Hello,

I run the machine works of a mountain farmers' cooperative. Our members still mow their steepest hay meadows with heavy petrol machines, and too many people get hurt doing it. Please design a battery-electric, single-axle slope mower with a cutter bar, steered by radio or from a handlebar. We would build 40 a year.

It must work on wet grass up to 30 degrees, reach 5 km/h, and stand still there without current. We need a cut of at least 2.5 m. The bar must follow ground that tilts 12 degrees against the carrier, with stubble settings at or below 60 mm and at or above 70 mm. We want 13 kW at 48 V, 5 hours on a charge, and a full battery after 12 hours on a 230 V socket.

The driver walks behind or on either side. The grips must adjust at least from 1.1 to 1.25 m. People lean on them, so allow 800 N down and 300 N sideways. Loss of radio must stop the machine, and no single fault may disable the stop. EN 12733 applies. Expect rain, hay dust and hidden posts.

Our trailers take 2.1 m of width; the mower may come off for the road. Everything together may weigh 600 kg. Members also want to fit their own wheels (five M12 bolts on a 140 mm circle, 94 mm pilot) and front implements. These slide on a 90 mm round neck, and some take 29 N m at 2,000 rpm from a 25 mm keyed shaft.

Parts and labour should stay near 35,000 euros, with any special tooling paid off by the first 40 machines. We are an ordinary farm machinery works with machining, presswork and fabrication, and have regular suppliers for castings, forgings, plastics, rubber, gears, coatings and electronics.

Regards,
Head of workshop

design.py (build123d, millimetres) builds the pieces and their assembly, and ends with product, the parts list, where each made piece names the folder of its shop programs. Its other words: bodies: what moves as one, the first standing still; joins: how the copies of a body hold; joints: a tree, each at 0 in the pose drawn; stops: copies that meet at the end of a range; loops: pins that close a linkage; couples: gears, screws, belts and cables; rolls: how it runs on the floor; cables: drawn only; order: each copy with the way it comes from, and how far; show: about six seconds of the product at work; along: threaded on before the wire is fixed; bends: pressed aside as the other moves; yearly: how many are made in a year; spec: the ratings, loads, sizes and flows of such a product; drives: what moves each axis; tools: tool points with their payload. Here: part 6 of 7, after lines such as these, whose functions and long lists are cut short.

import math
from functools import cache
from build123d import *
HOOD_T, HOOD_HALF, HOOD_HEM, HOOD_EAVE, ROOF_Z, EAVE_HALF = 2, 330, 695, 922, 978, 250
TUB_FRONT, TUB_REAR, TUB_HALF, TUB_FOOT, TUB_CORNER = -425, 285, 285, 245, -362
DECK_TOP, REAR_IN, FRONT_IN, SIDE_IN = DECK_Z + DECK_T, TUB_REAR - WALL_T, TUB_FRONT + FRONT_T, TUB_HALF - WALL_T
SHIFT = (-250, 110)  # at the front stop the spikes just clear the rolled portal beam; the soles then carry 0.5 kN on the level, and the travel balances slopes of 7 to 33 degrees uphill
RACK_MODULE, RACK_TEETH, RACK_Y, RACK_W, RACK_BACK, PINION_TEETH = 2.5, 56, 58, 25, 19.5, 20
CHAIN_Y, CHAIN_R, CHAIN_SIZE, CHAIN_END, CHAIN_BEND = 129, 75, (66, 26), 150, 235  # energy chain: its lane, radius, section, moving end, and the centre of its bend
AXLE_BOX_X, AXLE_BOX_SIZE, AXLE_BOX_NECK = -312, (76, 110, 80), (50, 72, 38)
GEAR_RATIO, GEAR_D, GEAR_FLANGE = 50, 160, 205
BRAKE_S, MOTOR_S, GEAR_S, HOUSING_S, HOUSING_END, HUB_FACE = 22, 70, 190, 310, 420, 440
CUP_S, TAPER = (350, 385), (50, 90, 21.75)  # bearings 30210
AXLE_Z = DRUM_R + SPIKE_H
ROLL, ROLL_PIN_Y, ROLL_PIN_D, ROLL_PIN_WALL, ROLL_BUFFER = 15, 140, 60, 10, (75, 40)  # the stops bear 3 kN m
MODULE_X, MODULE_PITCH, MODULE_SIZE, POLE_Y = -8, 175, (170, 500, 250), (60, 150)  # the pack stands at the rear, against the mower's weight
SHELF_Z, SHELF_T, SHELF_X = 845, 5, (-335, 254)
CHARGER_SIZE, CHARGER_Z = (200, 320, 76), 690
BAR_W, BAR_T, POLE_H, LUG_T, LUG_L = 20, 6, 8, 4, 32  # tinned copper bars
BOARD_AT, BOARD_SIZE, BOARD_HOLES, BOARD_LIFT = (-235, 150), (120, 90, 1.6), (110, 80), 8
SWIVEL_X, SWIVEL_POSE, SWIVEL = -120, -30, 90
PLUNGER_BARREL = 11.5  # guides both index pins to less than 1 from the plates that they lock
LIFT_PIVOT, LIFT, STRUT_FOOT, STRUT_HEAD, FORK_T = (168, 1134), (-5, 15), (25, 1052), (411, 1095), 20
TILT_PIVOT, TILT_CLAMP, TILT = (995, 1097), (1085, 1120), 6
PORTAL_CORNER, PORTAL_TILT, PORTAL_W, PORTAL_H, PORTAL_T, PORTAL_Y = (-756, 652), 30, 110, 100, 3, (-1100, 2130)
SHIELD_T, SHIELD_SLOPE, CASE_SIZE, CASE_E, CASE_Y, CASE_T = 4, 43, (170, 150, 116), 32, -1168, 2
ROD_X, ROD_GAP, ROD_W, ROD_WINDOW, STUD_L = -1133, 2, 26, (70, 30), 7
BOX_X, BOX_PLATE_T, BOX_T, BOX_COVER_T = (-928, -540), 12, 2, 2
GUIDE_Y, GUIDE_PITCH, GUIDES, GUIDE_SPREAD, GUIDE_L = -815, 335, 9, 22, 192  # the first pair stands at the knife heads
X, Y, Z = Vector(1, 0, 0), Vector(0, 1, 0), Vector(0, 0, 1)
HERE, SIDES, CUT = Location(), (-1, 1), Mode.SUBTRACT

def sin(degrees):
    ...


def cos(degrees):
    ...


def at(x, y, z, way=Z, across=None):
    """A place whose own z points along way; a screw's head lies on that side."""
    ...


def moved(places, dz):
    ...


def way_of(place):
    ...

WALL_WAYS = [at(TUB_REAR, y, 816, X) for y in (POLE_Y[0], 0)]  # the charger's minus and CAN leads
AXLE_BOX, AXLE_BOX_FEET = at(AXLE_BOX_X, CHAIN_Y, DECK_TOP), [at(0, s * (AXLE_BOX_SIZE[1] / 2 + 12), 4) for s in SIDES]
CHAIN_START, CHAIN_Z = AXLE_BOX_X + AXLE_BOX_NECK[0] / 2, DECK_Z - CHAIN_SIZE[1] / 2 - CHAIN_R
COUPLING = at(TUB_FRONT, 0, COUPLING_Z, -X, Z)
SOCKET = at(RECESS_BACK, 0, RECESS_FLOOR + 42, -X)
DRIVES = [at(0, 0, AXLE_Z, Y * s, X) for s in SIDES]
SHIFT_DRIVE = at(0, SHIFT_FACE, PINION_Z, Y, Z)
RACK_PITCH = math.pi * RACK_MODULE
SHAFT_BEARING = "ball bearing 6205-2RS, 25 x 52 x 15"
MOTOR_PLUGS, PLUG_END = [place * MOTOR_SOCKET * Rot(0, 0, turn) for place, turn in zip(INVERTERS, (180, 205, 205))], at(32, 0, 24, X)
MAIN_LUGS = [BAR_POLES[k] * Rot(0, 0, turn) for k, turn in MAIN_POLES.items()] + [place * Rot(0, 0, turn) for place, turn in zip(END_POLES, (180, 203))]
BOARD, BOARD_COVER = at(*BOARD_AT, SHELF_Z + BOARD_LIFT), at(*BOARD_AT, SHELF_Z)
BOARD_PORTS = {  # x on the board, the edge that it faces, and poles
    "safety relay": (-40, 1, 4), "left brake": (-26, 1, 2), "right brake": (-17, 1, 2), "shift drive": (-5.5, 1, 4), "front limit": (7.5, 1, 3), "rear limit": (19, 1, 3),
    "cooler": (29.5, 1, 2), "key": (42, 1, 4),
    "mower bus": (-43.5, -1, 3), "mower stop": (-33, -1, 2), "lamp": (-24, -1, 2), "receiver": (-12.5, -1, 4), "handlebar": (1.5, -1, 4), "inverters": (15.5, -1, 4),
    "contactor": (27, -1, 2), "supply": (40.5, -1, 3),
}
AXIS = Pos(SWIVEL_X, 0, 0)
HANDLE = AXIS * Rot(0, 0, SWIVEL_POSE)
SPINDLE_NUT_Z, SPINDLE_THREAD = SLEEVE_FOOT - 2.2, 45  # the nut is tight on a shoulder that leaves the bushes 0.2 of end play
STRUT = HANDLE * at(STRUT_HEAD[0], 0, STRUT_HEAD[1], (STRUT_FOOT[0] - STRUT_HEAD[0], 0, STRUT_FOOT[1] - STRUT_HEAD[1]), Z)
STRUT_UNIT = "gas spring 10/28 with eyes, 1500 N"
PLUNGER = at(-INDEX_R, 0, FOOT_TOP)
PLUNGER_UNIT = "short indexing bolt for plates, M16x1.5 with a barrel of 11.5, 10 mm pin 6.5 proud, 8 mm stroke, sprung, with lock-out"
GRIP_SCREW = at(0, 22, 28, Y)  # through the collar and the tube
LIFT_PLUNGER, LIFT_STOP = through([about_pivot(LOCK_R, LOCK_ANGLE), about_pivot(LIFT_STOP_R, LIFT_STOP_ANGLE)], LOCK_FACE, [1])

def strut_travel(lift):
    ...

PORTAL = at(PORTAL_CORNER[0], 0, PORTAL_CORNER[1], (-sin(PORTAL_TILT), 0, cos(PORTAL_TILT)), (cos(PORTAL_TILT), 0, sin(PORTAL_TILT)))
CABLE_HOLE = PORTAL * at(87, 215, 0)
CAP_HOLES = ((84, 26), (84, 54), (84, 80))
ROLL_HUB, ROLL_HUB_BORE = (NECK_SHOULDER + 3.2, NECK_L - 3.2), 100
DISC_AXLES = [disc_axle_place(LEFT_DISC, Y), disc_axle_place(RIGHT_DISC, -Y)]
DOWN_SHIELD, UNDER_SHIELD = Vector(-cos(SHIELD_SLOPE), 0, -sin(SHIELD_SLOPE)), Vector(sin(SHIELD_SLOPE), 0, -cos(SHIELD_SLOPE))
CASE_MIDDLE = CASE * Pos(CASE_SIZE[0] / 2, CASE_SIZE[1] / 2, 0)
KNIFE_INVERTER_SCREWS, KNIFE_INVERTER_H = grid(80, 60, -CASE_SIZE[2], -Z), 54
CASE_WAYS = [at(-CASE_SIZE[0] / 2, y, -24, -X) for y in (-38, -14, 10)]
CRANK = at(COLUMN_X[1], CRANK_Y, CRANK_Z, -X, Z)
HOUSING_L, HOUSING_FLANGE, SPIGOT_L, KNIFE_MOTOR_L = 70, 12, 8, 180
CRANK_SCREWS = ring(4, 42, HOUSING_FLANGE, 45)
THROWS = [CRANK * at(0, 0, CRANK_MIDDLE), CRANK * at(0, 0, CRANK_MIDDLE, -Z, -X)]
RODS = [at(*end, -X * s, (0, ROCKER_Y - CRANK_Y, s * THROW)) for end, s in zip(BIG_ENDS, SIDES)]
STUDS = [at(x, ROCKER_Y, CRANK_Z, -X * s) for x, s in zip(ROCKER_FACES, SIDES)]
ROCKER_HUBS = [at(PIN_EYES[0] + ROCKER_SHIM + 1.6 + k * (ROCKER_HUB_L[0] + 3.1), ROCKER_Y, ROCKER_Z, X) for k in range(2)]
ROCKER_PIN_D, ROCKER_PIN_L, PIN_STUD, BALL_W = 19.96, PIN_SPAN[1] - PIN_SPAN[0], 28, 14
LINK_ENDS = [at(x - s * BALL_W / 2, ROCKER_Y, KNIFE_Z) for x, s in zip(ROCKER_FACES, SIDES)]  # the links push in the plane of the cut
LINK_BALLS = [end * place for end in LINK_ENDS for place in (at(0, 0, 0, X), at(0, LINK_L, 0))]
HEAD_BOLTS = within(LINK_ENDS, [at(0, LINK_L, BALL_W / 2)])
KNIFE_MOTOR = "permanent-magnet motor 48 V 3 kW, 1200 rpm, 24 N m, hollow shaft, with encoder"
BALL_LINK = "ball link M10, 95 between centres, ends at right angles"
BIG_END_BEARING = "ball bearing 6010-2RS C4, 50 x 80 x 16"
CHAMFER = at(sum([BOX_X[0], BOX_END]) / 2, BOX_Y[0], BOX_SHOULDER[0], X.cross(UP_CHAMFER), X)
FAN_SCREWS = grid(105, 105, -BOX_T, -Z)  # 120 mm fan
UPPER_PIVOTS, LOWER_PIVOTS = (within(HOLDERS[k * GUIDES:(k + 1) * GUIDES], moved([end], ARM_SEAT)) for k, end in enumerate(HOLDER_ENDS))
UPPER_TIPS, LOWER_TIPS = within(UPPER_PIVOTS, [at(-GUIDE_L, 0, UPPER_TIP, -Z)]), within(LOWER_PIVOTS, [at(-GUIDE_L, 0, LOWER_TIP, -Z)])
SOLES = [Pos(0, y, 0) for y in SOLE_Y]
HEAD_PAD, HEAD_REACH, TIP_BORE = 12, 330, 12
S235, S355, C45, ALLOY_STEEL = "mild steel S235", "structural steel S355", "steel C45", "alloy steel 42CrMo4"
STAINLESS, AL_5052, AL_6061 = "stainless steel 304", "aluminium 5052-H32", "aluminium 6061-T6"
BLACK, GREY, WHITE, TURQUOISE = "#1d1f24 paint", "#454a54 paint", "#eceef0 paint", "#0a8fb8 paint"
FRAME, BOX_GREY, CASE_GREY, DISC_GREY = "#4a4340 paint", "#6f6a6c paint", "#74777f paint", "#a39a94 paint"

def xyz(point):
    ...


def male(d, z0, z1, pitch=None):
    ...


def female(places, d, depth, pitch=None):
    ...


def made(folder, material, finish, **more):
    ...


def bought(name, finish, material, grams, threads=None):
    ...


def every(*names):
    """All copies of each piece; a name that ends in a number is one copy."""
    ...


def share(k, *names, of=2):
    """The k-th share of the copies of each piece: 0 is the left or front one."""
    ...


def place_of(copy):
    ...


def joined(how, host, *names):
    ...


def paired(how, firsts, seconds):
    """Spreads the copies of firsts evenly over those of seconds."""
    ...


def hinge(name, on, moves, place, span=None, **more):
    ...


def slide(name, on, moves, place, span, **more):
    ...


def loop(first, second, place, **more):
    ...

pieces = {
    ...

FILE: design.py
    "Lock cheek": made("lock_cheek", S355, GREY),
    "Turret cap": made("turret_cap", S235, GREY),
    "Handlebar beam": made("handlebar_beam", S235, GREY),
    "Beam cheek": made("beam_cheek", S235, GREY),
    "Lock arm": made("lock_arm", S355, GREY),
    "Handlebar extension": made("handlebar_extension", S235, GREY),
    "Cross pin": made("cross_pin", STAINLESS, "stainless steel"),
    "Cheek shim": bought("shim ring DIN 988 10 x 22 x 0.5", "stainless steel", "stainless steel", 1),
    "Head channel": made("head_channel", S235, GREY),
    "Head floor": made("head_floor", S355, GREY),
    "Grip tube": made("grip_tube", S235, GREY),
    "Head shell": made("head_shell", "PA12", "#454a54 plastic"),
    "Display": bought("touch display 4.3 inch, 12 V 4 W, CAN, snap-in", "#14161a plastic", "PC", 260),
    "Stop button": bought("emergency stop button 22 mm, 40 mm head, twist release, 2 NC, snap-in", "#c0281e plastic", "PA6", 70),
    "Junction block": bought("sealed junction block with five keyed sockets", "black plastic", "PA6-GF30", 40),
    "Junction screw": {"bought": "ISO7380 M4x8"},
    "Grip": bought("hand grip for 22 mm tube with thumb joystick and hold-to-run lever with two contacts, 12 V", "#33363d plastic", "PA6", 310, female(moved([GRIP_SCREW], -33.5), 5, 10)),
    "Bar end": bought("bar end plug for 22 mm tube", "aluminium", "aluminium", 25),
    "Strut fork": made("strut_fork", S355, "zinc steel"),
    "Strut foot fork": made("strut_foot_fork", S355, "zinc steel"),
    "Gas spring tube": bought(STRUT_UNIT, "black paint", "steel", 380),
    "Gas spring rod": bought(STRUT_UNIT, "chrome", "steel", 230),
    "Plunger body": bought(PLUNGER_UNIT, "blackened steel", "steel", 40, male(16, 0, -PLUNGER_BARREL, 1.5)),
    "Plunger pin": bought(PLUNGER_UNIT, "black plastic", "steel", 35),
    "Swivel bush": bought("flanged bush 50 x 56 x 27, sintered bronze", "bronze", "sintered bronze", 115),
    "Spindle nut": bought("self-locking bearing nut KM9, M45 x 1.5", "bright steel", "steel", 120, female([at(0, 0, 10)], SPINDLE_THREAD, 10, 1.5)),
    "Swivel stop pin": {"bought": "ISO2338 12x20"},
    "Lift stop pin": {"bought": "ISO2338 12x20"},
    "Lift bush": bought("flanged bush 16 x 18 x 12, steel-backed PTFE", "bronze", "steel", 6),
    "Lift screw": {"bought": "ISO7380 M10x16"},
    "Lock arm screw": {"bought": "ISO7380 M10x25"},
    "Extension screw": {"bought": "ISO7380 M10x20"},
    "Tilt screw": {"bought": "ISO4017 M10x20"},
    "Strut bolt": {"bought": "ISO4017 M10x100"},
    "Strut foot bolt": {"bought": "ISO4017 M10x75"},
    "Strut nut": {"bought": "ISO7040 M10"},
    "Head grommet": bought("rubber grommet 26 x 8 x 5", "black rubber", "rubber EPDM", 5),
    "Head shell screw": {"bought": "TAPPING 4.2x16"},
    "Grip screw": {"bought": "ISO4762 M5x40"},
    "Portal beam": made("portal_beam", AL_6061, "aluminium"),
    "Crush sleeve": made("crush_sleeve", AL_6061, "aluminium"),
    "Portal bolt": {"bought": "ISO4017 M12x130"},
    "Portal washer": {"bought": "ISO7089 M12"},
    "Portal nut": {"bought": "ISO7040 M12"},
    "Face bolt": {"bought": "ISO4017 M10x140"},
    "Face sleeve": made("face_sleeve", STAINLESS, "stainless steel"),
    "Face nut": {"bought": "ISO7040 M10"},
    "Beam grommet": bought("rubber grommet 34 x 28 x 3", "black rubber", "rubber EPDM", 5),
    "Lead grommet": bought("split rubber grommet 20 x 6 x 3", "black rubber", "rubber EPDM", 3),
    "Beam cap": made("beam_cap", "PA12", "#33363d plastic"),
    "Bracket plate": made("bracket_plate", AL_5052, "aluminium"),
    "Bracket strap": made("bracket_strap", AL_5052, "aluminium"),
    "Bracket top": made("bracket_top", AL_5052, "aluminium"),
    "Bracket saddle": made("bracket_saddle", AL_5052, "aluminium"),
    "Bracket side": made("bracket_side", AL_5052, "aluminium"),
    "Bracket back": made("bracket_back", AL_5052, "aluminium"),
    "Roll hub": made("roll_hub", AL_6061, "aluminium"),
    "Roll pin": made("roll_pin", AL_6061, "aluminium"),
    "Roll bush": bought("flanged bush 90 x 100 x 43, sintered bronze", "bronze", "sintered bronze", 490),
    "Stand sleeve": made("stand_sleeve", AL_6061, "aluminium"),
    "Parking stand": made("parking_stand", S235, "zinc steel"),
    "Stand pin": bought("detent pin 8 x 40 with knob and sprung ball", "stainless steel", "stainless steel", 35),
    "Right leg": made("right_leg", S235, GREY),
    "Right leg cheek": made("right_leg_cheek", S235, GREY),
    "Right saddle": made("right_saddle", S235, GREY),
    "Leg shim": bought("laminated shim 80 x 100 x 3, peels in layers of 0.05; drawn peeled to 2", "aluminium", "aluminium", 42),
    "Right shoe": made("right_shoe", S355, BLACK),
    "Right foot": made("right_foot", S355, BLACK),
    "Right hoop": made("right_hoop", S235, BLACK),
    "Shoe bolt": {"bought": "ISO4017 M12x25"},
    "Shoe nut": {"bought": "ISO7040 M12"},
    "Left leg": made("left_leg", S235, GREY),
    "Leg head plate": made("leg_head_plate", S235, GREY),
    "Left saddle": made("left_saddle", S235, GREY),
    "Leg gusset": made("leg_gusset", S235, GREY),
    "Leg foot plate": made("leg_foot_plate", S235, GREY),
    "Leg brace": made("leg_brace", S235, FRAME),
    "Leg bolt": {"bought": "ISO4017 M12x75"},
    "Shield": made("shield", AL_5052, "#9a9da6 paint"),
    "Shield post": made("shield_post", S235, GREY),
    "Shield screw": {"bought": "ISO7380 M6x12"},
    "Inverter case": made("inverter_case", AL_5052, CASE_GREY),
    "Case lid": made("case_lid", AL_5052, CASE_GREY),
    "Case window": bought("self-adhesive inspection window 96 x 76, frosted", "#c9cbc0 plastic", "PC", 17),
    "Knife inverter": bought("sealed motor inverter 48 V 150 A with CAN and safe torque off", "#2a2d33 plastic", "aluminium", 950, female(moved(KNIFE_INVERTER_SCREWS, -CASE_T), 6, 12)),
    "Knife cooler": bought("finned heat sink 130 x 22 x 150, black anodised, with thermal paste", "black paint", "aluminium", 370),
    "Case post": made("case_post", AL_6061, CASE_GREY),
    "Conduit grommet": bought("rubber grommet 30 x 24 x 2", "black rubber", "rubber EPDM", 4),
    "Lid screw": {"bought": "ISO7380 M6x12"},
    "Knife inverter screw": {"bought": "ISO7380 M6x16"},
    "Drive base": made("drive_base", S355, FRAME),
    "Column": made("column", S235, FRAME),
    "Column cap": made("column_cap", S235, FRAME),
    "Column strip": made("column_strip", S235, FRAME),
    "Motor plate": made("motor_plate", S235, FRAME),
    "Guard tube": made("guard_tube", S235, FRAME),
    "Pin eye": made("pin_eye", S235, FRAME),
    "Left hoop": made("left_hoop", S235, BLACK),
    "Disc stand": made("disc_stand", S235, "#a9a48f paint"),
    "Fender": made("fender", S235, BLACK),
    "Column sleeve": made("column_sleeve", STAINLESS, "stainless steel"),
    "Guard plug": bought("ribbed plug for tube 42.4 x 3.2", "black plastic", "PE", 9),
    "Fender bolt": {"bought": "ISO4017 M8x16"},
    "Motor box": made("motor_box", S235, BOX_GREY),
    "Box end": made("box_end", S235, BOX_GREY),
    "Box post": made("box_post", S235, BOX_GREY),
    "Box strip": made("box_strip", S235, BOX_GREY),
    "Box rail": made("box_rail", S235, BOX_GREY),
    "Box cover": made("box_cover", AL_5052, GREY),
    "Vent washer": bought("large washer 6.4 x 18 x 1.6", "zinc steel", "steel", 3),
    "Box screw": {"bought": "ISO7380 M6x10"},
    "Box plug": bought("blind rubber grommet 20 x 2", "black rubber", "rubber EPDM", 3),
    "Fan": bought("sealed fan 120 x 120 x 25, 48 V 8 W", "black plastic", "PBT-GF30", 190, female(moved(FAN_SCREWS, -BOX_T), 4, 12)),
    "Fan screw": {"bought": "ISO7380 M4x12"},
    "Knife motor": bought(KNIFE_MOTOR, "black paint", "aluminium", 6500, female(moved(CRANK_SCREWS, -HOUSING_FLANGE - BOX_PLATE_T), 8, 20)),
    "Knife rotor": bought(KNIFE_MOTOR, "bright steel", "steel", 4200),
    "Crank housing": made("crank_housing", S355, FRAME),
    "Crankshaft": made("crankshaft", ALLOY_STEEL, "bright steel"),
    "Eccentric": made("eccentric", C45, "bright steel"),
    "Flywheel": made("flywheel", S355, "#a58e6a paint"),
    "Connecting rod": made("connecting_rod", AL_6061, "aluminium"),
    "Rocker stud": made("rocker_stud", ALLOY_STEEL, "blackened steel"),
    "Rocker": made("rocker", S355, "#8a7550 paint"),
    "Rocker hub": made("rocker_hub", S355, "#b9ab8a paint"),
    "Rear rocker": made("rear_rocker", S355, "#8a7550 paint"),
    "Rear rocker hub": made("rear_rocker_hub", S355, "#b9ab8a paint"),
    "Rocker pin": made("rocker_pin", ALLOY_STEEL, "bright steel", threads=male(12, -PIN_STUD, -3)),
    "Rocker shim": bought("shim ring DIN 988 20 x 28 x 1", "bright steel", "steel", 2),
    "Grease nipple": bought("grease nipple DIN 71412 A, M6", "zinc steel", "steel", 3, male(6, 0, -5)),
    "Ball link": bought(BALL_LINK, "zinc steel", "steel", 110),
    "Link ball": bought(BALL_LINK, "ground steel", "bearing steel", 16),
    "Link bolt": {"bought": "ISO4017 M10x40"},
    "Rear link bolt": {"bought": "ISO4017 M10x45"},
    "Link nut": {"bought": "ISO7040 M10"},
    "Head bolt": {"bought": "ISO4762 M10x25"},
    "Stud bolt": {"bought": "ISO4017 M12x30"},
    "Rocker washer": bought("large washer 8.4 x 30 x 3", "zinc steel", "steel", 15),
    "Rocker bolt": {"bought": "ISO4017 M8x16"},
    "Rocker nut washer": bought("thick washer 13 x 30 x 4", "zinc steel", "steel", 18),
    "Rocker nut": {"bought": "ISO7040 M12"},
    "Rocker bush": bought("flanged bush 20 x 23 x 16.5, steel-backed bronze", "bronze", "steel", 16),
    "Small end bush": bought("wrapped bush 20 x 23 x 25, steel-backed PTFE", "bronze", "steel", 19),
    "Big end inner": bought(BIG_END_BEARING, "ground steel", "bearing steel", 85),
    "Big end outer": bought(BIG_END_BEARING, "ground steel", "bearing steel", 175),
    "Rod circlip": bought("bore circlip DIN 472 80 x 2.5, groove 83.5 x 2.65", "blackened spring steel", "spring steel", 24),
    "Crank bearing inner": bought(SHAFT_BEARING, "ground steel", "bearing steel", 40),
    "Crank bearing outer": bought(SHAFT_BEARING, "ground steel", "bearing steel", 88),
    "Crank spacer": made("crank_spacer", S355, "bright steel"),
    "Motor key": bought("parallel key DIN 6885 A 8 x 7 x 32", "bright steel", "steel C45", 13),
    "Eccentric key": bought("parallel key DIN 6885 A 6 x 6 x 20", "bright steel", "steel C45", 5),
    "Crank housing screw": {"bought": "ISO4762 M8x40"},
    "Rotor screw": {"bought": "ISO4762 M8x25"},
    "Flywheel washer": bought("large washer 8.4 x 30 x 3", "zinc steel", "steel", 15),
    "Flywheel bolt": {"bought": "ISO4017 M8x30"},
    "Left disc": made("left_disc", AL_5052, DISC_GREY),
    "Right disc": made("right_disc", AL_5052, DISC_GREY),
    "Disc hub": made("disc_hub", AL_6061, DISC_GREY),
    "Disc axle": made("disc_axle", S355, "bright steel"),
    "Disc bush": bought("flanged bush 20 x 23 x 16.5, steel-backed bronze", "bronze", "steel", 16),
    "Disc washer": bought("large washer 8.4 x 30 x 3", "zinc steel", "steel", 15),
    "Disc bolt": {"bought": "ISO4017 M8x16"},
    "Cutter bar": made("cutter_bar", S355, BLACK),
    "Bar sleeve": made("bar_sleeve", S235, BLACK),
    "Bar pad": made("bar_pad", S355, BLACK),
    "Right bar pad": made("right_bar_pad", S355, BLACK),
    "Bar bolt": {"bought": "ISO4017 M10x60"},
    "Sole": made("sole", S355, BLACK),
    "Sole web": made("sole_web", S355, BLACK),
    "Sole lug": made("sole_lug", S355, BLACK),
    "Guide holder": made("guide_holder", S355, BLACK),
    "Guide pin": made("guide_pin", C45, "ground steel"),
    "Upper guide arm": made("upper_guide_arm", "spring steel", "blackened steel"),
    "Lower guide arm": made("lower_guide_arm", S355, "blackened steel"),
    "Upper knife": bought("upper knife of a double-knife cutter bar, 2.8 m, 40 sections at 70 mm, with head and guide studs", "dark steel", "hardened steel", 6400, female(moved(HEAD_BOLTS[:1], -BALL_W), 10, HEAD_PAD)),
    "Lower knife": bought("lower knife of a double-knife cutter bar, 2.8 m, 40 sections at 70 mm, with head and guide studs", "dark steel", "hardened steel", 7000, female(moved(HEAD_BOLTS[1:], -BALL_W), 10, HEAD_PAD)),
    "Sole bolt": {"bought": "ISO4017 M8x25"},
    "Sole nut": {"bought": "ISO7040 M8"},
    "Guide bush": bought("flanged bush 20 x 23 x 16.5, steel-backed bronze", "bronze", "steel", 16),
    "Guide bolt": {"bought": "ISO4017 M8x20"},
    "Tip bush": bought("flanged bush 10 x 12 x 7, steel-backed PTFE", "bronze", "steel", 3),
}

HANDS, ENDS, LAYERS = ("left", "right"), ("front", "rear"), ("upper", "lower")
PIVOTS, TIPS = (UPPER_PIVOTS, LOWER_PIVOTS), (UPPER_TIPS, LOWER_TIPS)
HUB_PIECES = ("Wheel hub", "Hub flange", "Hub bearing cone", "Hub nut")
DRUM_PIECES = ("Drum cone", "Drum disc", "Drum rib", "Drum ring", "Spike", "Wheel ring", "Wheel washer", "Wheel bolt")
ROCKER_PIECES = (("Rocker", "Rocker hub", "Link bolt"), ("Rear rocker", "Rear rocker hub", "Rear link bolt"))

bodies = {
    "chassis": [],
    "axle": every("Rail carriage", "Rail carriage screw", "Axle cheek", "Cross wall", "Axle pad", "Shift plate", "Shift tie", "Chain arm", "Chain clamp-3", "Chain clamp screw-5", "Chain clamp screw-6",
                  "Shift motor", "Shift motor screw", "Wheel motor", "Wheel brake",
                  "Wheel encoder", "Wheel gearbox", "Hub housing", "Hub bearing cup", "Hub seal", "Gearbox screw", "Wheel motor screw", "Brake screw", "Encoder screw", "Hub housing screw"),
    "pinion": every("Shift motor shaft", "Pinion", "Pinion washer", "Pinion screw"),
    **{f"{hand} drum": share(k, "Gearbox output", *HUB_PIECES, *DRUM_PIECES) + every(f"{hand.title()} drum shell") for k, hand in enumerate(HANDS)},
    **{f"{hand} rotor": share(k, "Wheel rotor", "Brake disc", "Gearbox input") for k, hand in enumerate(HANDS)},
    "implement shaft": every("Implement rotor", "Implement shaft", "Implement key", "Implement bearing inner", "Implement screw"),
    "turret": every("Spindle", "Spindle grommet", "Turret foot", "Turret cheek", "Lock cheek", "Turret cap", "Plunger body-1", "Spindle nut", "Swivel stop pin", "Lift bush", "Strut foot bolt", "Strut foot fork"),
    "index pin": every("Plunger pin-1"),
    "height pin": every("Plunger pin-2"),
    "handlebar": every("Handlebar beam", "Beam cheek", "Lock arm", "Plunger body-2", "Lift stop pin", "Handlebar extension", "Lift screw", "Lock arm screw", "Extension screw", "Strut bolt",
                       "Strut nut", "Strut fork") + every("Cross pin")[:4] + every("Cheek shim")[:6],
    "gas spring tube": every("Gas spring tube"),
    "gas spring rod": every("Gas spring rod"),
    "head": every("Head channel", "Head floor", "Grip tube", "Head shell", "Head shell screw", "Head grommet", "Display", "Stop button",
                  "Junction block", "Junction screw", "Grip", "Grip screw", "Bar end", "Tilt screw") + every("Cross pin")[4:] + every("Cheek shim")[6:],
    "portal": every("Portal beam", "Crush sleeve", "Portal bolt", "Face bolt", "Face nut", "Beam cap", "Bracket plate", "Bracket top", "Bracket saddle", "Bracket side", "Bracket back",
                    "Roll hub", "Roll pin", "Roll bush", "Stand sleeve", "Parking stand", "Stand pin", "Right leg", "Right leg cheek", "Right saddle", "Leg shim", "Right shoe", "Right foot", "Right hoop", "Shoe bolt",
                    "Shoe nut", "Left leg", "Leg head plate", "Left saddle", "Leg gusset", "Leg foot plate", "Leg brace", "Leg bolt", "Shield", "Inverter case", "Case lid", "Case window",
                    "Knife inverter", "Case post", "Lid screw", "Knife inverter screw", "Drive base", "Column", "Column cap", "Motor plate", "Guard tube", "Pin eye", "Left hoop",
                    "Disc stand", "Fender", "Fender bolt", "Motor box", "Box end", "Box post", "Box rail", "Box cover", "Vent washer", "Box screw", "Fan", "Fan screw", "Knife motor", "Crank housing",
                    "Crank bearing outer", "Crank housing screw", "Rocker pin", "Rocker washer", "Rocker bolt", "Rocker nut washer", "Rocker nut", "Disc axle", "Disc washer", "Disc bolt", "Cutter bar", "Bar sleeve", "Bar pad", "Right bar pad", "Bar bolt",
                    "Sole", "Sole web", "Sole lug", "Sole bolt", "Sole nut", "Guide holder", "Guide bush", "Face sleeve", "Column sleeve", "Beam grommet", "Lead grommet", "Conduit grommet", "Guard plug",
                    "Portal washer", "Portal nut", "Bracket strap", "Shield post", "Shield screw", "Knife cooler", "Column strip", "Box strip", "Box plug", "Rocker shim")
    + every("Grommet")[3:] + every("Grease nipple")[2:],
    "crank": every("Knife rotor", "Crankshaft", "Eccentric", "Flywheel", "Big end inner", "Crank bearing inner", "Crank spacer", "Motor key", "Eccentric key", "Rotor screw",
                   "Flywheel washer", "Flywheel bolt"),
    **{f"{end} rod": share(k, "Connecting rod", "Big end outer", "Rod circlip", "Small end bush") for k, end in enumerate(ENDS)},
    **{f"{end} rocker": every(*ROCKER_PIECES[k]) + share(k, "Rocker bush", "Rocker stud", "Stud bolt", "Link nut") + [f"Link ball-{2 * k + 1}", f"Grease nipple-{k + 1}"]
       for k, end in enumerate(ENDS)},
    **{f"{end} link": share(k, "Ball link") for k, end in enumerate(ENDS)},
    **{f"{layer} knife": [f"{layer.title()} knife-1", f"Link ball-{2 * k + 2}", f"Head bolt-{k + 1}"] for k, layer in enumerate(LAYERS)},
    **{f"{layer} arm {n + 1}": [f"{layer.title()} guide arm-{n + 1}"] + share(k * GUIDES + n, "Guide pin", "Guide bolt", "Tip bush", of=2 * GUIDES)
       for k, layer in enumerate(LAYERS) for n in range(GUIDES)},
    **{f"{hand} disc": [f"{hand.title()} disc-1"] + share(k, "Disc hub", "Disc bush") for k, hand in enumerate(HANDS)},
}

# Keys, dowels and bushes are "press" by their catalogue tolerances, and drawn at their nominal sizes
joins = [
    *joined("weld", "Rear wall", "Right wall", "Left wall", "Tail post"),
    *joined("weld", "Left wall", "Side post-1", "Side post-3", *share(0, "Roof boss")), *joined("weld", "Right wall", "Side post-2", "Side post-4", *share(1, "Roof boss")),
    *joined("weld", "Front wall", "Wall rib", "Deck tie", "Wall web", "Nose post", "Buffer lug", "Buffer gusset", "Roll lock plate"), *joined("weld", "Wall rib", "Wall web"), *joined("weld", "Deck tie", "Wall web"),
    *paired("weld", "Buffer gusset", "Buffer lug"), *joined("weld", "Buffer lug-1", "Roll lock plate"), *joined("snap", "Roll lock plate", "Roll lock pin"),
    *joined("glue", "Deck", "Cable block"), *joined("glue", "Roof", "Front seal", "Rear seal"), *joined("press", "Isolator", "Isolator handle"), *joined("press", "Coupling cap", "Shaft plug"),
    *joined("clamp", "Energy chain", "Chain clamp-1", "Chain clamp-2"),
    *joined("weld", "Roof", "Roof rib", "Lifting eye", "Index plate", "Swivel sleeve", "Roof nut"), *joined("weld", "Index plate", "Swivel sleeve"),
    *joined("press", "Swivel sleeve", "Swivel bush"), *joined("press", "Deck", "Rack dowel"), *joined("glue", "Hatch", "Antenna", "Hatch seal"), *joined("glue", "Lamp", "Lamp lens"),
    *joined("snap", "Rear wall", "Key switch"), *joined("snap", "Socket recess", "Socket"),
    *joined("press", "Socket", "Plug"), *paired("press", "Signal plug", "Signal socket"), *paired("press", "Motor plug", "Inverter"),  # the plugs latch in their sockets
    *joined("weld", "Cross wall-1", "Axle cheek", "Axle pad", "Shift plate"), *joined("weld", "Cross wall-2", "Axle cheek", "Axle pad", "Shift plate", "Chain arm"), *paired("weld", "Axle pad", "Axle cheek"),
    *joined("weld", "Shift plate", "Shift tie"), *joined("weld", "Axle pad-2", "Shift tie"), *paired("weld", "Shift tie", "Cross wall"),
    *paired("weld", "Hub flange", "Wheel hub"), *paired("press", "Hub bearing cup", "Hub housing"), *paired("press", "Hub seal", "Hub housing"), *paired("press", "Hub bearing cone", "Wheel hub"),
    *[join for k, hand in enumerate(HANDS) for join in joined("weld", f"{hand.title()} drum shell", *share(k, "Drum cone", "Drum disc", "Drum rib", "Drum ring", "Spike"))],
    *paired("weld", "Drum rib", "Drum disc"),
    *joined("weld", "Coupling neck", "Neck flange"), *joined("press", "Coupling neck", "Implement bearing outer"), *joined("press", "Implement shaft", "Implement bearing inner", "Implement key"),
    *joined("weld", "Turret foot", "Spindle", "Turret cheek", "Lock cheek", "Turret cap"), *joined("weld", "Turret cap", "Turret cheek", "Lock cheek"), *joined("press", "Turret foot", "Swivel stop pin"),
    *joined("press", "Turret cheek", "Lift bush-1"), *joined("press", "Lock cheek", "Lift bush-2"), *joined("press", "Lock arm", "Lift stop pin"),
    *joined("weld", "Beam cheek", "Handlebar beam", "Lock arm"), *joined("weld", "Head floor", "Head channel", "Grip tube"), *joined("snap", "Head shell", "Display", "Stop button"),
    *joined("press", "Spindle", "Spindle grommet"),
    *paired("glue", "Bar end", "Grip tube"),
    *joined("glue", "Portal beam", "Beam cap"), *joined("weld", "Bracket plate", "Bracket saddle", "Bracket side", "Bracket strap", "Roll hub", "Roll pin"), *joined("weld", "Bracket saddle", "Bracket side"),
    *joined("weld", "Bracket back", "Bracket side", "Roll hub", "Roll pin"), *joined("weld", "Bracket side-2", "Stand sleeve"), *joined("press", "Roll hub", "Roll bush"),
    *joined("snap", "Bracket side-2", "Stand pin"),
    *joined("weld", "Right leg", "Right saddle", "Right leg cheek"), *joined("weld", "Right leg cheek", "Right saddle"), *joined("weld", "Right shoe", "Right foot", "Right hoop", "Disc axle-2"),
    *joined("weld", "Left leg", "Leg foot plate", "Leg brace", "Leg head plate", "Shield post"), *joined("weld", "Leg foot plate", "Leg brace"),
    *joined("weld", "Leg head plate", "Left saddle", "Leg gusset"), *joined("weld", "Left saddle", "Leg gusset"),
    *joined("weld", "Inverter case", "Shield", "Case post"), *joined("glue", "Case lid", "Case window"),
    *joined("weld", "Drive base", "Column", "Motor plate", "Disc stand", "Left hoop"), *joined("weld", "Column", "Column cap", "Column strip", "Motor plate", "Guard tube"),
    *joined("weld", "Guard tube", "Pin eye", "Left hoop"), *joined("press", "Guard tube", "Guard plug"), *joined("weld", "Disc stand", "Disc axle-1"),
    *joined("weld", "Motor box", "Motor plate", "Box end", "Box post"), *joined("weld", "Box rail", "Motor plate", "Box end"), *joined("weld", "Box end", "Box strip"),
    *joined("press", "Crank housing", "Crank bearing outer"), *joined("press", "Crankshaft", "Crank bearing inner", "Motor key", "Eccentric key"),
    *paired("press", "Big end inner", "Eccentric"), *paired("press", "Big end outer", "Connecting rod"), *paired("press", "Small end bush", "Connecting rod"),
    *paired("snap", "Rod circlip", "Connecting rod"),
    *[join for k, (arm, hub, _) in enumerate(ROCKER_PIECES) for join in joined("weld", hub, arm) + joined("press", hub, *share(k, "Rocker bush"))], *paired("press", "Disc bush", "Disc hub"),
    *joined("weld", "Disc hub-1", "Left disc"), *joined("weld", "Disc hub-2", "Right disc"),
    *joined("weld", "Cutter bar", "Bar sleeve", "Sole lug", "Guide holder"), *joined("weld", "Bar pad", "Drive base", "Column"), *joined("weld", "Right bar pad", "Right foot", "Right shoe"), *paired("weld", "Sole web", "Sole"),
    *paired("press", "Guide bush", "Guide holder"),
    *[[bush, arm, "press"] for bush, arm in zip(every("Tip bush"), every("Upper guide arm", "Lower guide arm"))],
    # Medium-strength thread lock on the screws that turn, that the knives shake, or that carry the portal and the roof, unless they have a lock nut
    *joined("glue", "Crankshaft", "Rotor screw", "Flywheel bolt"), *joined("glue", "Rocker pin", "Rocker bolt"), *paired("glue", "Stud bolt", "Rocker stud"),
    *joined("glue", "Upper knife", "Head bolt-1"), *joined("glue", "Lower knife", "Head bolt-2"), *paired("glue", "Guide bolt", "Guide pin"), *joined("glue", "Shield post", "Shield screw"),
    *joined("glue", "Bar pad", *share(0, "Bar bolt")), *joined("glue", "Right bar pad", *share(1, "Bar bolt")),
    *paired("glue", "Disc bolt", "Disc axle"), *joined("glue", "Knife motor", "Crank housing screw"), *joined("glue", "Leg foot plate", "Leg bolt"),
    *joined("glue", "Implement shaft", "Implement screw"), *joined("glue", "Coupling neck", "Coupling cap screw"), *joined("glue", "Shift motor shaft", "Pinion screw"),
    *joined("glue", "Lock cheek", "Strut foot bolt"), *paired("glue", "Stop screw", "Stop lug"), *joined("glue", "Deck", "Deck screw"),
    *paired("glue", "Roof screw", "Roof boss"), *joined("glue", "Disc stand", "Fender bolt-1", "Fender bolt-2"), *joined("glue", "Motor plate", "Fender bolt-3"),
]

AXLE, ACROSS = at(0, 0, AXLE_Z, -Y), at(0, 0, 0, -Y)
SWIVEL_RANGE = (-SWIVEL - SWIVEL_POSE, SWIVEL - SWIVEL_POSE)

joints = [
    slide("axle shift", "chassis", "axle", at(0, 0, AXLE_Z, X), SHIFT),
    hinge("shift pinion", "axle", "pinion", SHIFT_DRIVE),
    *[hinge(f"{hand} {part}", "axle", f"{hand} {part}", DRIVES[k] * Pos(0, 0, station) * DRIVES[k].inverse() * AXLE)
      for k, hand in enumerate(HANDS) for part, station in (("drum", CUP_S[1]), ("rotor", GEAR_S))],
    hinge("implement shaft", "chassis", "implement shaft", COUPLING),
    hinge("handlebar swivel", "chassis", "turret", AXIS * Pos(0, 0, ROOF_Z), SWIVEL_RANGE, after={"index pin": 8}, holds_by=["Plunger pin-1", "Index plate-1"]),
    slide("index pin", "turret", "index pin", HANDLE * PLUNGER, (0, 8)),
    hinge("handlebar lift", "turret", "handlebar", HANDLE * Pos(LIFT_PIVOT[0], 0, LIFT_PIVOT[1]) * ACROSS, LIFT, after={"height pin": 8}, holds_by=["Plunger pin-2", "Lock cheek-1"]),
    slide("height pin", "handlebar", "height pin", HANDLE * LIFT_PLUNGER, (0, 8)),
    hinge("gas spring eye", "handlebar", "gas spring tube", HANDLE * Pos(STRUT_HEAD[0], 0, STRUT_HEAD[1]) * ACROSS),
    slide("gas spring", "gas spring tube", "gas spring rod", STRUT, [round(strut_travel(a), 2) for a in LIFT]),
    hinge("head tilt", "handlebar", "head", HANDLE * Pos(TILT_PIVOT[0], 0, TILT_PIVOT[1]) * ACROSS, (-TILT, TILT), holds_by=["Tilt screw-3", "Handlebar extension-1"]),
    hinge("portal roll", "chassis", "portal", COUPLING * Pos(0, 0, sum(ROLL_HUB) / 2), (-ROLL, ROLL), holds_by="load"),  # the ground under the soles sets it
    hinge("knife crank", "portal", "crank", CRANK),
    *[hinge(f"{end} big end", "crank", f"{end} rod", RODS[k]) for k, end in enumerate(ENDS)],
    *[hinge(f"{end} rocker", "portal", f"{end} rocker", ROCKER_HUBS[k]) for k, end in enumerate(ENDS)],
    *[{**hinge(f"{end} link", f"{end} rocker", f"{end} link", LINK_ENDS[k] * at(0, 0, 0, Y)), "type": "ball"} for k, end in enumerate(ENDS)],
    *[hinge(f"{layer} arm {n + 1}", "portal", f"{layer} arm {n + 1}", PIVOTS[k][n]) for k, layer in enumerate(LAYERS) for n in range(GUIDES)],
    *[hinge(f"{layer} knife", f"{layer} arm 1", f"{layer} knife", TIPS[k][0]) for k, layer in enumerate(LAYERS)],
    *[hinge(f"{hand} disc", "portal", f"{hand} disc", DISC_AXLES[k]) for k, hand in enumerate(HANDS)],
]

loops = [
    loop("gas spring rod", "turret", HANDLE * Pos(STRUT_FOOT[0], 0, STRUT_FOOT[1]) * ACROSS),
    *[loop(f"{end} rod", f"{end} rocker", STUDS[k] * Pos(0, 0, STUD_L + ROD_W / 2)) for k, end in enumerate(ENDS)],
    *[loop(f"{end} link", f"{layer} knife", LINK_BALLS[2 * k + 1], type="ball") for k, (end, layer) in enumerate(zip(ENDS, LAYERS))],
    *[loop(f"{layer} arm {n + 1}", f"{layer} knife", TIPS[k][n]) for k, layer in enumerate(LAYERS) for n in range(1, GUIDES)],
]

couples = [
    {"follows": "shift pinion", "drive": "axle shift", "ratio": -360 / (RACK_PITCH * PINION_TEETH), "between": ["Pinion-1", "Rack-1"]},
    *[{"follows": f"{hand} rotor", "drive": f"{hand} drum", "ratio": GEAR_RATIO, "between": share(k, "Gearbox input", "Gearbox output"), "unit": True} for k, hand in enumerate(HANDS)],
]

stops = [
    *[{"joint": "axle shift", "at": end, "between": [f"Cross wall-{k + 1}", f"Shift buffer-{k + 1}"]} for k, end in enumerate(SHIFT)],
    *[{"joint": "handlebar swivel", "at": end, "between": ["Swivel stop pin-1", "Index plate-1"]} for end in SWIVEL_RANGE],
    *[{"joint": joint, "at": end, "between": share(k, "Plunger pin", "Plunger body")} for k, joint in enumerate(("index pin", "height pin")) for end in (0, 8)],
    *[{"joint": "handlebar lift", "at": end, "between": ["Lift stop pin-1", "Lock cheek-1"]} for end in LIFT],
    *[{"joint": "head tilt", "at": s * TILT, "between": ["Tilt screw-3", "Handlebar extension-1"]} for s in SIDES],
    *[{"joint": "portal roll", "at": s * ROLL, "between": [f"Roll pin-{2 - k}", f"Roll buffer-{2 - k}"]} for k, s in enumerate(SIDES)],
]

drives = [
    *[{"joint": f"{hand} drum", "by": share(k, "Wheel motor", "Wheel rotor"), "rated": 520, "peak": 1100, "speed": 300, "brake": True} for k, hand in enumerate(HANDS)],
    {"joint": "axle shift", "by": ["Shift motor-1", "Shift motor shaft-1"], "rated": 3500, "peak": 5000, "speed": 40, "brake": True},
    {"joint": "implement shaft", "by": ["Implement motor-1", "Implement rotor-1"], "rated": 29, "peak": 60, "speed": 12000},
    {"joint": "knife crank", "by": ["Knife motor-1", "Knife rotor-1"], "rated": 24, "peak": 55, "speed": 7200},
]


# ---- Order of assembly

def put(names, way=None, travel=400):
    """One step for each name, or one for a list of copies that go in together."""
    copies = every(*names) if isinstance(names, (list, tuple)) else [names] if names[0] == "@" else every(names)
    return [{"put": copies, **({"from": xyz(way), "travel": travel} if way else {})}]


def along(names, *moves):
    return [{**put(names)[0], "path": [xyz(move) for move in moves]}]


def driven(*names, travel=60, sign=1):
    """Screws, nuts, bushes and pins come along their own axes."""
    steps = {}
    for copy in every(*names):
        steps.setdefault(tuple(xyz(way_of(place_of(copy)) * sign)), []).append(copy)
    return [{"put": copies, "from": list(way), "travel": travel} for way, copies in steps.items()]


def group(name, *steps):
    return [{"group": name, "steps": [step for part in steps for step in part]}]


U, V, UP, AFT = way_of(HANDLE * at(0, 0, 0, X)), way_of(HANDLE * at(0, 0, 0, Y)), way_of(PORTAL), way_of(PORTAL * at(0, 0, 0, X))


def wheel_drive(k):
    out, hand = way_of(DRIVES[k]), HANDS[k]
    return [
        *group(f"{hand} drive", put(share(k, "Wheel gearbox", "Gearbox input", "Gearbox output")), put(share(k, "Wheel motor", "Wheel rotor"), -out), driven(*share(k, "Wheel motor screw"), travel=200),
               put(share(k, "Wheel brake", "Brake disc"), -out), driven(*share(k, "Brake screw")), put(share(k, "Wheel encoder"), -out), driven(*share(k, "Encoder screw"))),
        *put(f"@{hand} drive", out), *driven(*share(k, "Gearbox screw")), *put(share(k, "Brush frame", "Brush"), out), *driven(*share(k, "Brush screw")),
        *group(f"{hand} hub shaft", put(share(k, "Wheel hub")), put(share(k, "Hub flange"), out)),
        *group(f"{hand} hub", put(share(k, "Hub housing")), put(share(2 * k + 1, "Hub bearing cup", "Hub bearing cone", of=4), out), put(share(k, "Hub seal"), out), put(f"@{hand} hub shaft", out),
               put(share(2 * k, "Hub bearing cup", "Hub bearing cone", of=4), -out), put(share(k, "Hub nut"), -out)),
        *put(f"@{hand} hub", out), *driven(*share(k, "Hub housing screw"), travel=160),
    ]


def end_stop(k):
    return [*group(f"{ENDS[k]} stop", put(share(k, "Stop lug")), driven(*share(k, "Shift buffer", "Limit switch"))), *along(f"@{ENDS[k]} stop", Z * -10, X * (60 * (1 - k)), Z * -400), *driven(*share(k, "Stop screw"))]


def drum(k):
    out, hand = way_of(DRIVES[k]), HANDS[k]
    return [*group(f"{hand} drum", put(f"{hand.title()} drum shell"), put(share(k, "Drum disc"), -out), put(share(k, "Drum rib"), out, 600), put(f"Drum ring-{2 * k + 1}", -out),
                   put(f"Drum ring-{2 * k + 2}", out), put(share(k, "Drum cone"), out), driven(*share(k, "Spike"))),
            *put(f"@{hand} drum", out, 700), *put(share(k, "Wheel ring"), out, 600), *driven(*share(k, "Wheel washer"), travel=500), *driven(*share(k, "Wheel bolt"), travel=500)]


def rocker(k):
    arm, hub, _ = ROCKER_PIECES[k]
    return group(f"{ENDS[k]} rocker", put(hub), put(arm, (-Z, -X)[k]), driven(*share(k, "Rocker bush"), f"Grease nipple-{k + 1}"))


def rod(k):
    out = way_of(THROWS[k])
    return group(f"{ENDS[k]} rod", put(share(k, "Connecting rod")), put(share(k, "Big end inner", "Big end outer"), out), put(share(k, "Rod circlip"), out, 20), put(share(k, "Small end bush"), out),
                 put(share(k, "Eccentric"), -out))

def guide_arms(k, way):
    names = [f"{LAYERS[k]} arm {n + 1}" for n in range(GUIDES)]
    return [step for n, name in enumerate(names) for step in (
        *group(name, put(f"{LAYERS[k].title()} guide arm-{n + 1}"), driven(f"Tip bush-{k * GUIDES + n + 1}")), *put("@" + name, way))] + driven(*share(k, "Guide bolt"))


PACK_LUGS, PACK_SCREWS = ([copy for copy in every(*names) if place_of(copy).position.Z < SHELF_Z] for names in (("Cable lug", "Branch lug"), ("Pole screw", "Lug screw")))

order = [
    *put("Rear wall"), *put("Right wall", Y), *put("Left wall", -Y), *driven("Side post", "Tail post", "Roof boss"), *put("Deck", Z), *driven("Deck screw"),
    *end_stop(1), *put("Cable block", Z), *put("Rack shim", -Z), *put("Rack", -Z), *driven("Rack dowel", "Rack screw", travel=400),
    *put("Rail", -Z), *driven("Rail screw", travel=300), *along(["Rail carriage-2", "Rail carriage-4"], X * -460, Z * -400), *along(["Rail carriage-1", "Rail carriage-3"], X * -350, Z * -400),
    *group("carriage", put("Cross wall-1"), put("Shift plate", X), put("Cross wall-2", X), put("Axle cheek-1", -Y), put("Axle cheek-2", Y), put("Axle pad", Z), put("Shift tie", Z), put("Chain arm", X),
           along(["Shift motor", "Shift motor shaft"], Y * -5, Z * 200), driven("Shift motor screw"), along("Pinion", Y * 30, Z * 200),
           driven("Pinion washer"), driven("Pinion screw")),
    *put("@carriage", -Z), *driven("Rail carriage screw", travel=300), *wheel_drive(0), *wheel_drive(1),
    *put("Axle box", Z), *driven("Axle box screw"), *put("Energy chain", X, 700), *put("Chain clamp-1", -Z, 300), *along("Chain clamp-2", X * 60, Z * -60, Y * -130, Z * -300), *along("Chain clamp-3", Z * 30, Y * -130, Z * -300),
    *driven("Chain clamp screw"), *put("Chain cover", X), *driven("Chain cover screw"),
    *group("front wall", put("Front wall"), put(["Wall rib", "Deck tie"], X), put("Wall web", X), put(["Nose post", "Buffer lug"], -X), put("Roll lock plate", -X), put("Buffer gusset", -X),
           group("implement shaft", put("Implement shaft"), put(["Implement bearing inner", "Implement bearing outer"], -X), driven("Implement key")),
           group("neck", put("Coupling neck"), put("Neck flange", X), put("@implement shaft", X)), put("@neck", -X),
           put(["Implement motor", "Implement rotor"], X), driven("Neck bolt"), driven("Roll buffer"), driven("Implement screw")),
    *put("@front wall", -Z, 700), *driven("Front wall bolt"), *driven("Front wall nut-3", "Front wall nut-6", travel=22),
    *[step for k, s in enumerate(SIDES) for step in along(every("Front wall nut")[3 * k:3 * k + 2], Vector(16, -16 * s, 0), X * 60, Z * -400)],
    *along(every("Front wall nut")[6:], Z * -25, X * 95, Z * -400), *end_stop(0), *driven("Signal socket", travel=120), *put("Belly pan", -Z), *driven("Belly screw"),
    *driven("Key switch", "Wall grommet", travel=120), *put(["Charger", "Earth lug"], X), *driven("Charger screw", "Earth screw", travel=120),
    *put("Battery module", Z), *driven("Battery screw", travel=400), *put(every("Bus bar")[:2], Z), *put(PACK_LUGS, Z), *driven(*PACK_SCREWS, travel=200),
    *group("shelf", put("Shelf"), put("Inverter cooler", -Z),
           put(["Inverter", "Main fuse", "Isolator", "Contactor", "Converter", "Wake-up battery", "Radio receiver", "Fuse box", "Safety relay", "Board spacer"], Z), put("Controller board", Z),
           driven("Board screw"), put("Board cover", Z), driven("Inverter screw", "Unit screw", travel=120), put(every("Bus bar")[2:] + every("Bus link"), Z), put("Charger fuse", Z),
           put([lug for lug in every("Cable lug", "Branch lug") if lug not in PACK_LUGS], Z),
           driven(*[screw for screw in every("Pole screw", "Lug screw") if screw not in PACK_SCREWS]), put("Motor plug", Z)),
    *put("@shelf", Z), *driven("Shelf screw"), *put("Socket recess", Z), *driven("Recess screw"), *driven("Socket", travel=120),
    *group("roof", put("Roof"), put(["Roof rib", "Roof nut"], -Z), put("Swivel sleeve", Z), put(["Index plate", "Lifting eye"], Z), driven("Swivel bush"),
           group("turret", put("Turret foot"), put("Spindle", -Z), put("Turret cap", Z), put(["Turret cheek", "Lock cheek"], Z), put("Swivel stop pin", -Z), put(share(0, "Plunger body", "Plunger pin"), Z), driven("Lift bush"),
                 put("Spindle grommet", Z, 20)),
           put("@turret", Z), driven("Spindle nut"), driven("Lamp grommet"), put(["Lamp", "Lamp lens"], Z), driven("Lamp screw", travel=100), put(["Front seal", "Rear seal"], Z)),
    *put("@roof", Z), *driven("Roof screw"),
    *put("Cross pin-1", V, 100), *group("beam", put("Handlebar beam"), put("Beam cheek", V), put("Lock arm", V)), *put("@beam", Z), *driven("Lift screw", "Lock arm screw", "Lift stop pin"),
    *put(share(1, "Plunger body", "Plunger pin"), V, 60),
    *along("Strut foot fork", U * 130, Z * -30, V * -400), *along(["Gas spring tube", "Gas spring rod"], U * 200, Z * -50, V * -400), *along("Strut fork", U * 40, Z * -65, V * -400),
    *driven("Strut bolt", "Strut foot bolt", travel=120), *driven("Strut nut"),
    *put(every("Cross pin")[1:4], -Z, 120), *driven(*every("Cheek shim")[:6]), *put("Handlebar extension", Z), *driven("Extension screw"),
    *group("head", put("Head floor"), put(["Head channel", "Grip tube"], Z), driven("Head grommet"), put("Junction block", Z), driven("Junction screw"),
           group("head shell", put("Head shell"), driven("Display", "Stop button")), put("@head shell", Z), driven("Head shell screw"), driven("Grip", travel=250),
           driven("Grip screw", "Bar end"),
           put(every("Cross pin")[4:], Z), driven(*every("Cheek shim")[6:])),
    *put("@head", U), *driven("Tilt screw"),
    *group("hatch", put("Hatch"), put("Hatch seal", -Z)), *along("@hatch", Z * 20, Y * 400), *driven("Hatch sleeve", travel=20),
    *driven("Hatch washer", travel=20), *driven("Hatch screw", travel=20), *put("Antenna", Y),
    *put("Front cover", -X, 600), *put("Rear cover", X, 600), *driven("Cover screw", *every("Grommet")[:3]), *driven("Isolator handle", travel=200), *drum(0), *drum(1),
    *group("portal",
           put("Bracket plate"), put("Roll hub", X), put("Bracket saddle", Y), put("Bracket side-1", -Y), put("Bracket side-2", Y), put("Bracket back", X), put("Roll pin", X), put("Stand sleeve", Y),
           put("Bracket strap", -AFT), driven("Roll bush"), put("Parking stand", Z), driven("Stand pin"), put("Portal beam", UP), put("Crush sleeve", UP), put("Beam cap", -Y), put("Bracket top", UP),
           driven(*every("Portal bolt")[2:4], "Face bolt", "Face sleeve", travel=150), driven("Face nut", "Beam grommet", "Lead grommet"),
           group("right leg", put("Right leg"), put("Right saddle", Y), put("Right leg cheek", Y)), put("@right leg", Y), put("Leg shim", AFT, 120), driven(*every("Portal bolt")[4:], travel=150),
           group("left leg", put("Left leg"), put("Leg foot plate", -X), put("Leg brace", -Y), put("Leg head plate", AFT), put("Left saddle", AFT), put("Leg gusset", -UP), driven("Shield post")), put("@left leg", -UP),
           group("shield", put("Inverter case"), put("Shield", -UNDER_SHIELD), put(["Case post", "Knife inverter"], -Y), put("Knife cooler", Y),
                 driven("Knife inverter screw", "Conduit grommet-1", *every("Grommet")[3:]), put("Case lid", -Y), put("Case window", -Y), driven("Lid screw")),
           put("@shield", UP), driven(*every("Portal bolt")[:2], "Shield screw", travel=150),
           *[along(every(name)[:4], UP * -30, AFT * 300) + driven(*every(name)[4:], travel=30) for name in ("Portal washer", "Portal nut")],
           group("knife drive", put("Drive base"), put(["Column", "Disc stand"], Z), put("Bar pad", Z), put("Motor plate", X), put("Column cap", Z), put("Column strip", -Y),
                 group("guard", put("Guard tube"), put("Pin eye-1", X), put("Pin eye-2", X), driven("Guard plug")),
                 put("@guard", -X), put("Left hoop", -X), put("Disc axle-1", Y),
                 put("Motor box", X), put("Box post", -Y), put("Box rail", way_of(CHAMFER)), put("Box end", X), put("Box strip", -Y), driven("Conduit grommet-2", "Box plug", "Column sleeve"),
                 along(["Knife motor", "Knife rotor"], X * 185, Y * -300), rocker(1), put("@rear rocker", -Y),
                 group("crank", put("Crank housing"), put(share(0, "Crank bearing inner", "Crank bearing outer"), -X), put("Crankshaft", -X), put("Crank spacer", X),
                       put(share(1, "Crank bearing inner", "Crank bearing outer"), X), driven("Motor key")),
                 along("@crank", X * -75, Y * -300), driven("Crank housing screw"), along("Rotor screw", X * 150, Y * -300),
                 along("Fan", X * -35, Y * -300), driven("Fan screw"), put("Box cover", -Y), driven("Vent washer"), driven("Box screw"),
                 along("Flywheel-2", X * -90, Y * -300), driven("Eccentric key-2"), along("Rocker stud-2", X * -40, Y * -20, Z * 60, Y * -300),
                 driven("Stud bolt-2", travel=32), rod(1), along("@rear rod", X * -70, Y * -300), driven("Eccentric key-1"), rod(0), along("@front rod", X * -42, Y * -300),
                 along("Rocker stud-1", X * -30, Z * 60, Y * -300), rocker(0), along("@front rocker", Y * -18, Y * -34 + Z * 20, X * -60, Y * -300), driven("Stud bolt-1", travel=32),
                 along("Flywheel-1", X * -22, Y * -300), driven("Flywheel washer"), driven("Flywheel bolt"), put("Rocker shim", -Y), put("Rocker pin", -X, 600), driven("Rocker washer", travel=14),
                 along("Rocker bolt", X * 17, Y * -300), driven("Rocker nut washer"), driven("Rocker nut"),
                 put("Fender", -Y), driven("Fender bolt", travel=25),
                 group("left disc", put("Disc hub-1"), put("Left disc", Y), driven(*share(0, "Disc bush"))), put("@left disc", Y), driven("Disc washer-1"), driven("Disc bolt-1")),
           put("@knife drive", -Y, 600), along("Leg bolt", X * -75.3, Y * 200),
           group("right shoe", put("Right shoe"), put("Right foot", -Z), put("Right bar pad", -Y), put("Right hoop", Y), put("Disc axle-2", -Y),
                 group("right disc", put("Disc hub-2"), put("Right disc", -Y), driven(*share(1, "Disc bush"))), put("@right disc", -Y), driven("Disc washer-2"), driven("Disc bolt-2")),
           group("cutter bar", put("Cutter bar"), put("Bar sleeve", Z), put(["Sole lug", "Guide holder"], X), driven("Guide bush", *every("Grease nipple")[2:])),
           along("@cutter bar", Z * 15, Y * 30, X * 700), along("@right shoe", Z * -250, Y * 300), driven("Shoe bolt"), driven("Shoe nut", travel=22),
           along(share(0, "Bar bolt"), Z * 70, Y * 250), driven(*share(1, "Bar bolt"), travel=70),
           *[group(f"sole {k + 1}", put(f"Sole-{k + 1}"), put(f"Sole web-{k + 1}", Z)) + put(f"@sole {k + 1}", -Z) for k in range(len(SOLES))],
           driven("Sole bolt", travel=28), driven("Sole nut", travel=12), driven("Guide pin", sign=-1),
           guide_arms(1, -Z), put("Lower knife", Z, 40), put("Upper knife", Z, 40), guide_arms(0, Z),
           *[along(share(k, "Ball link", "Link ball"), Z * 60, Y * 300) for k in range(2)], driven("Head bolt"),
           along("Link bolt", X * -45, Y * 60, Z * 100), along("Link nut-1", X * 19, Y * 60, Z * 100, Y * 300),
           along("Link nut-2", X * -10, Y * 60, Z * 100, Y * 300), along("Rear link bolt", X * 49, Z * 80, Y * 300)),
    *put("@portal", -X), *put("Coupling cap", -X, 100), *driven("Coupling cap screw", "Shaft plug", "Plug", "Signal plug", travel=30), *driven("Roll lock pin"),
]


# ---- Cables; their small plugs at the units are left out

def cable(d, *runs, finish="black rubber", bend=4):
    """Each run is a body and corners on it; the cable takes each corner with a radius of bend diameters, or as wide as the legs beside it allow."""
    owners, points = zip(*[(body, Vector(xyz(point))) for body, *run in runs for point in run])
    legs = [b - a for a, b in zip(points, points[1:])]
    ways = [leg.normalized() for leg in legs]
    halves = [0, *[a.get_angle(b) / 2 for a, b in zip(ways, ways[1:])], 0]
    room = [leg.length / max(sin(a) / cos(a) + sin(b) / cos(b), 1e-6) for leg, a, b in zip(legs, halves, halves[1:])]
    through = [(owners[0], points[0], ways[0])]
    for k in range(1, len(legs)):
        r, a, b = min(room[k - 1], room[k], bend * d), ways[k - 1], ways[k]
        back, inward = r * sin(halves[k]) / cos(halves[k]), r / cos(halves[k]) / (2 + 2 * cos(halves[k])) * sin(halves[k])
        for point, way in ((points[k] - a * back, a), (points[k] + (b - a) * inward, (a + b).normalized()), (points[k] + b * back, b)):
            if min((point - through[-1][1]).length, (point - points[-1]).length) > d / 2:
                through.append((owners[k], point, way))
    through.append((owners[-1], points[-1], ways[-1]))
    return {"d": d, "finish": finish, "through": [[body, xyz(point), xyz(way)] for body, point, way in through]}


def fixed(d, *points, **more):
    return cable(d, ("chassis", *points), **more)


def straight(place, *offsets):
    return [place * Pos(0, 0, dz) for dz in offsets]


def bar_points(*points):
    return [HANDLE * Pos(point) for point in points]


def beam_points(*points):
    return [PORTAL * Pos(u, y, -t) for u, y, t in points]


def port(name, reach=30):
    x, side, _ = BOARD_PORTS[name]
    return straight(BOARD * at(x, side * BOARD_SIZE[1] / 2, 5, Y * side), 0, reach)


def lug(place, *reaches):
    return straight(place * at(LUG_L, 0, 8.5, X), *reaches)


def plug(k, reach):
    return straight(MOTOR_PLUGS[k] * PLUG_END, 0, reach)


def to_charger(k):
    way = WALL_WAYS[k]
    return [*straight(way, 40), (TUB_REAR + 40, way.position.Y, CHARGER_TOP)]


def on_box(x, y, reach):
    """Down into the axle's junction box."""
    return straight(AXLE_BOX * Pos(x, y, AXLE_BOX_SIZE[2]), reach, 0)


def board_to_box(name, k):
    """One of three leads that run together over the shelf's front edge."""
    x, y, z = xyz(port(name)[0])
    return [(x, y, z), (x, y + 34 + 6 * k, z), (-346 - 6 * k, y + 34 + 6 * k, z), (-346 - 6 * k, y + 30, 780), *on_box(26 - 8 * k, 46, 60)]


def in_chain(d, v, layer, *end, **more):
    """A chain-rated lead from the junction box to the carriage; it lies v aside in the chain's outer (1) or inner (-1) layer."""
    y, r = CHAIN_Y + v, CHAIN_R + 5.5 * layer
    top, foot, bend = CHAIN_Z + r, CHAIN_Z - r, CHAIN_BEND + r
    return cable(d, ("chassis", (CHAIN_START, y, top), (bend, y, top)), ("axle", (bend, y, foot), (CHAIN_END, y, foot), *end), bend=r / d, **more)


def to_wheel_motor(k, core):
    """Phases 0 to 2 lie in the chain's outer layer, and the sensor lead, 3, in the inner one."""
    s, phase = SIDES[k], core < 3
    v = s * (5.2 + 10.4 * core) if phase else s * 26
    foot, (x, y, z) = CHAIN_Z - CHAIN_R + (-5.5 if phase else 5.5), xyz(MOTOR_SOCKETS[k])
    y, z, lane = y + s * (-10, 0, 10, 0)[core], z + (3 if phase else 12), x + (33, 37, 41, 50)[core]
    if k:
        way = [(CHAIN_END - 20, CHAIN_Y + v, foot + 1), (x + 20, y, z + 6)]
    else:
        way = [(lane, CHAIN_Y + v, foot), (lane, 60, z + (-12, -3, 6, 16)[core]), (lane, -30, z + (-10, -1, 8, 14)[core]), (lane, y, z)]
    return in_chain(9.5 if phase else 6, v, 1 if phase else -1, *way, (x, y, z), finish=ORANGE if phase else GREY_LEAD)


def to_brake(s, v):
    foot = CHAIN_Z - CHAIN_R + 5.5
    return in_chain(5, v, -1, (CHAIN_END - 20, CHAIN_Y + v, foot), (CHAIN_END - 30 + 4 * s, s * 36, foot + 14), (52, s * 36, AXLE_Z + 30))


def to_shift_motor(d, v, station, **more):
    foot, end = CHAIN_Z - CHAIN_R + 5.5, SHIFT_DRIVE * Pos(-18, 36, station)
    return in_chain(d, v, -1, (CHAIN_END - 3.5 * d, CHAIN_Y + v, foot), (CHAIN_END - 3.5 * d, 40, 390 + 4 * d), (74, end.position.Y, 436), end, **more)


def hose(aside):
    """The corrugated hose from the plug to the portal beam, or a core that lies aside from its middle; it is 590 long, and the portal at full roll needs 540."""
    return (("chassis", *straight(Pos(0, 0, aside) * SOCKET, 75, 115)),
            ("portal", (-740, 0, 850 + aside), Pos(0, aside, aside) * CABLE_HOLE * Pos(0, 0, 90), Pos(0, aside, 0) * CABLE_HOLE))


def to_knife_inverter(k, aside=0):
    (u, t), way = CAP_HOLES[k], CASE_WAYS[k] * Pos(aside, 0, 0)
    bend = [CASE_MIDDLE * Pos(-20, way.position.Y, z) for z in (way.position.Z, CASE_T - CASE_SIZE[2] + KNIFE_INVERTER_H)]
    return [*beam_points((u, PORTAL_Y[0] - 52 - 12 * k, t + aside)), *straight(CASE_MIDDLE * way, 50), *bend]


def in_handlebar(v, *head):
    """From the turret along the handlebar, with a loop under the lift pivot."""
    return (("handlebar", *bar_points((172, v, 1030), (250, v, 1124), (1010, v / 2, 1124))), ("head", *bar_points((1090, v / 2, 1141), (1175, v / 2, 1141)), *head))


SOCKET_POLES = ((9, 0), (-9, 0))
RED, BLUE, ORANGE, GREY_LEAD, EARTH_LEAD = "#b3261e rubber", "#1f4f9e rubber", "#d9741a rubber", "#6d7076 rubber", "#8fb31e rubber"
PACK_TOP, CHARGER_TOP, MOTOR_SOCKETS = DECK_TOP + MODULE_SIZE[2], CHARGER_Z + CHARGER_SIZE[0] / 2, [place * at(76, 0, MOTOR_S + 17, X) for place in DRIVES]

# 48 V rail: three battery modules in parallel, 18 kWh, 270 A rated and 480 A peak, through the isolator, the 355 A fuse, which bears the peak for minutes and guards
#   the 70 mm2 leads, and the contactor to the inverters' bars. Each lead ends in a lug under a pole screw.
#   Inverter-1 drives the implement motor (125 A rated, 260 A peak) by 3 x 35 mm2; Inverter-2 drives the right and Inverter-3 the left wheel motor (75 A rated, 160 A peak)
#   by 3 x 16 mm2. Each motor cable has screened pairs that bring the motor's encoder and winding sensor to its inverter.
#   All leads to the axle end in its junction box, and go on from there in the energy chain, the phases as single cores; none is bent there to less than 7.5 diameters.
#   Behind the contactor the fuse box feeds the socket, and so the knife inverter (63 A rated, 145 A for seconds, fused 100 A), which drives the knife motor and the fan;
#   and the shift drive (5 A, fused 10 A), which has its own driver. Ahead of the contactor, but behind the isolator, it feeds the converter (7 A, fused 10 A).
#   The charger (230 V 10 A in, 40 A out) feeds in behind isolator and main fuse; a 60 A fuse at that end guards its 10 mm2 leads. Its earth is screwed to the rear wall.
# 12 V rail: the converter, 22 A, buffered by the wake-up battery, to the controller board (8 A). The key switches on the converter and all that the board feeds:
#   its own 5 V and 3.3 V, limit switches and safety relay. Only on walk does it feed the display with the joysticks, and only on radio the receiver, so that one station
#   alone can steer; the board reads both rails. With the key off nothing draws current.
#   Low-side outputs: left and right brake (2 A each), lamp (2 A), cooler fans (0.8 A) and contactor coil (0.5 A).
# Stop circuit: the safety relay watches two channels, in cables of their own. Each runs through one contact of the stop button and one of the charger's inlet, which
#   the mains plug opens, and then through a contact of a hold-to-run lever (key on walk) or a stop relay of the receiver (key on radio).
#   The relay's two contacts in series feed the contactor coil, both brakes, and the safe torque off of all four inverters and the shift drive; the board reads this rail back.
#   The signal leads to the mower carry no other supply.
# CAN: board, receiver, inverters, charger, battery modules, shift drive, display with the joysticks, and knife inverter.
cables = [
    fixed(14, *lug(MAIN_LUGS[0], 0, 46), (-67, 116, 936), *lug(MAIN_LUGS[2], 30, 0), finish=BLUE),
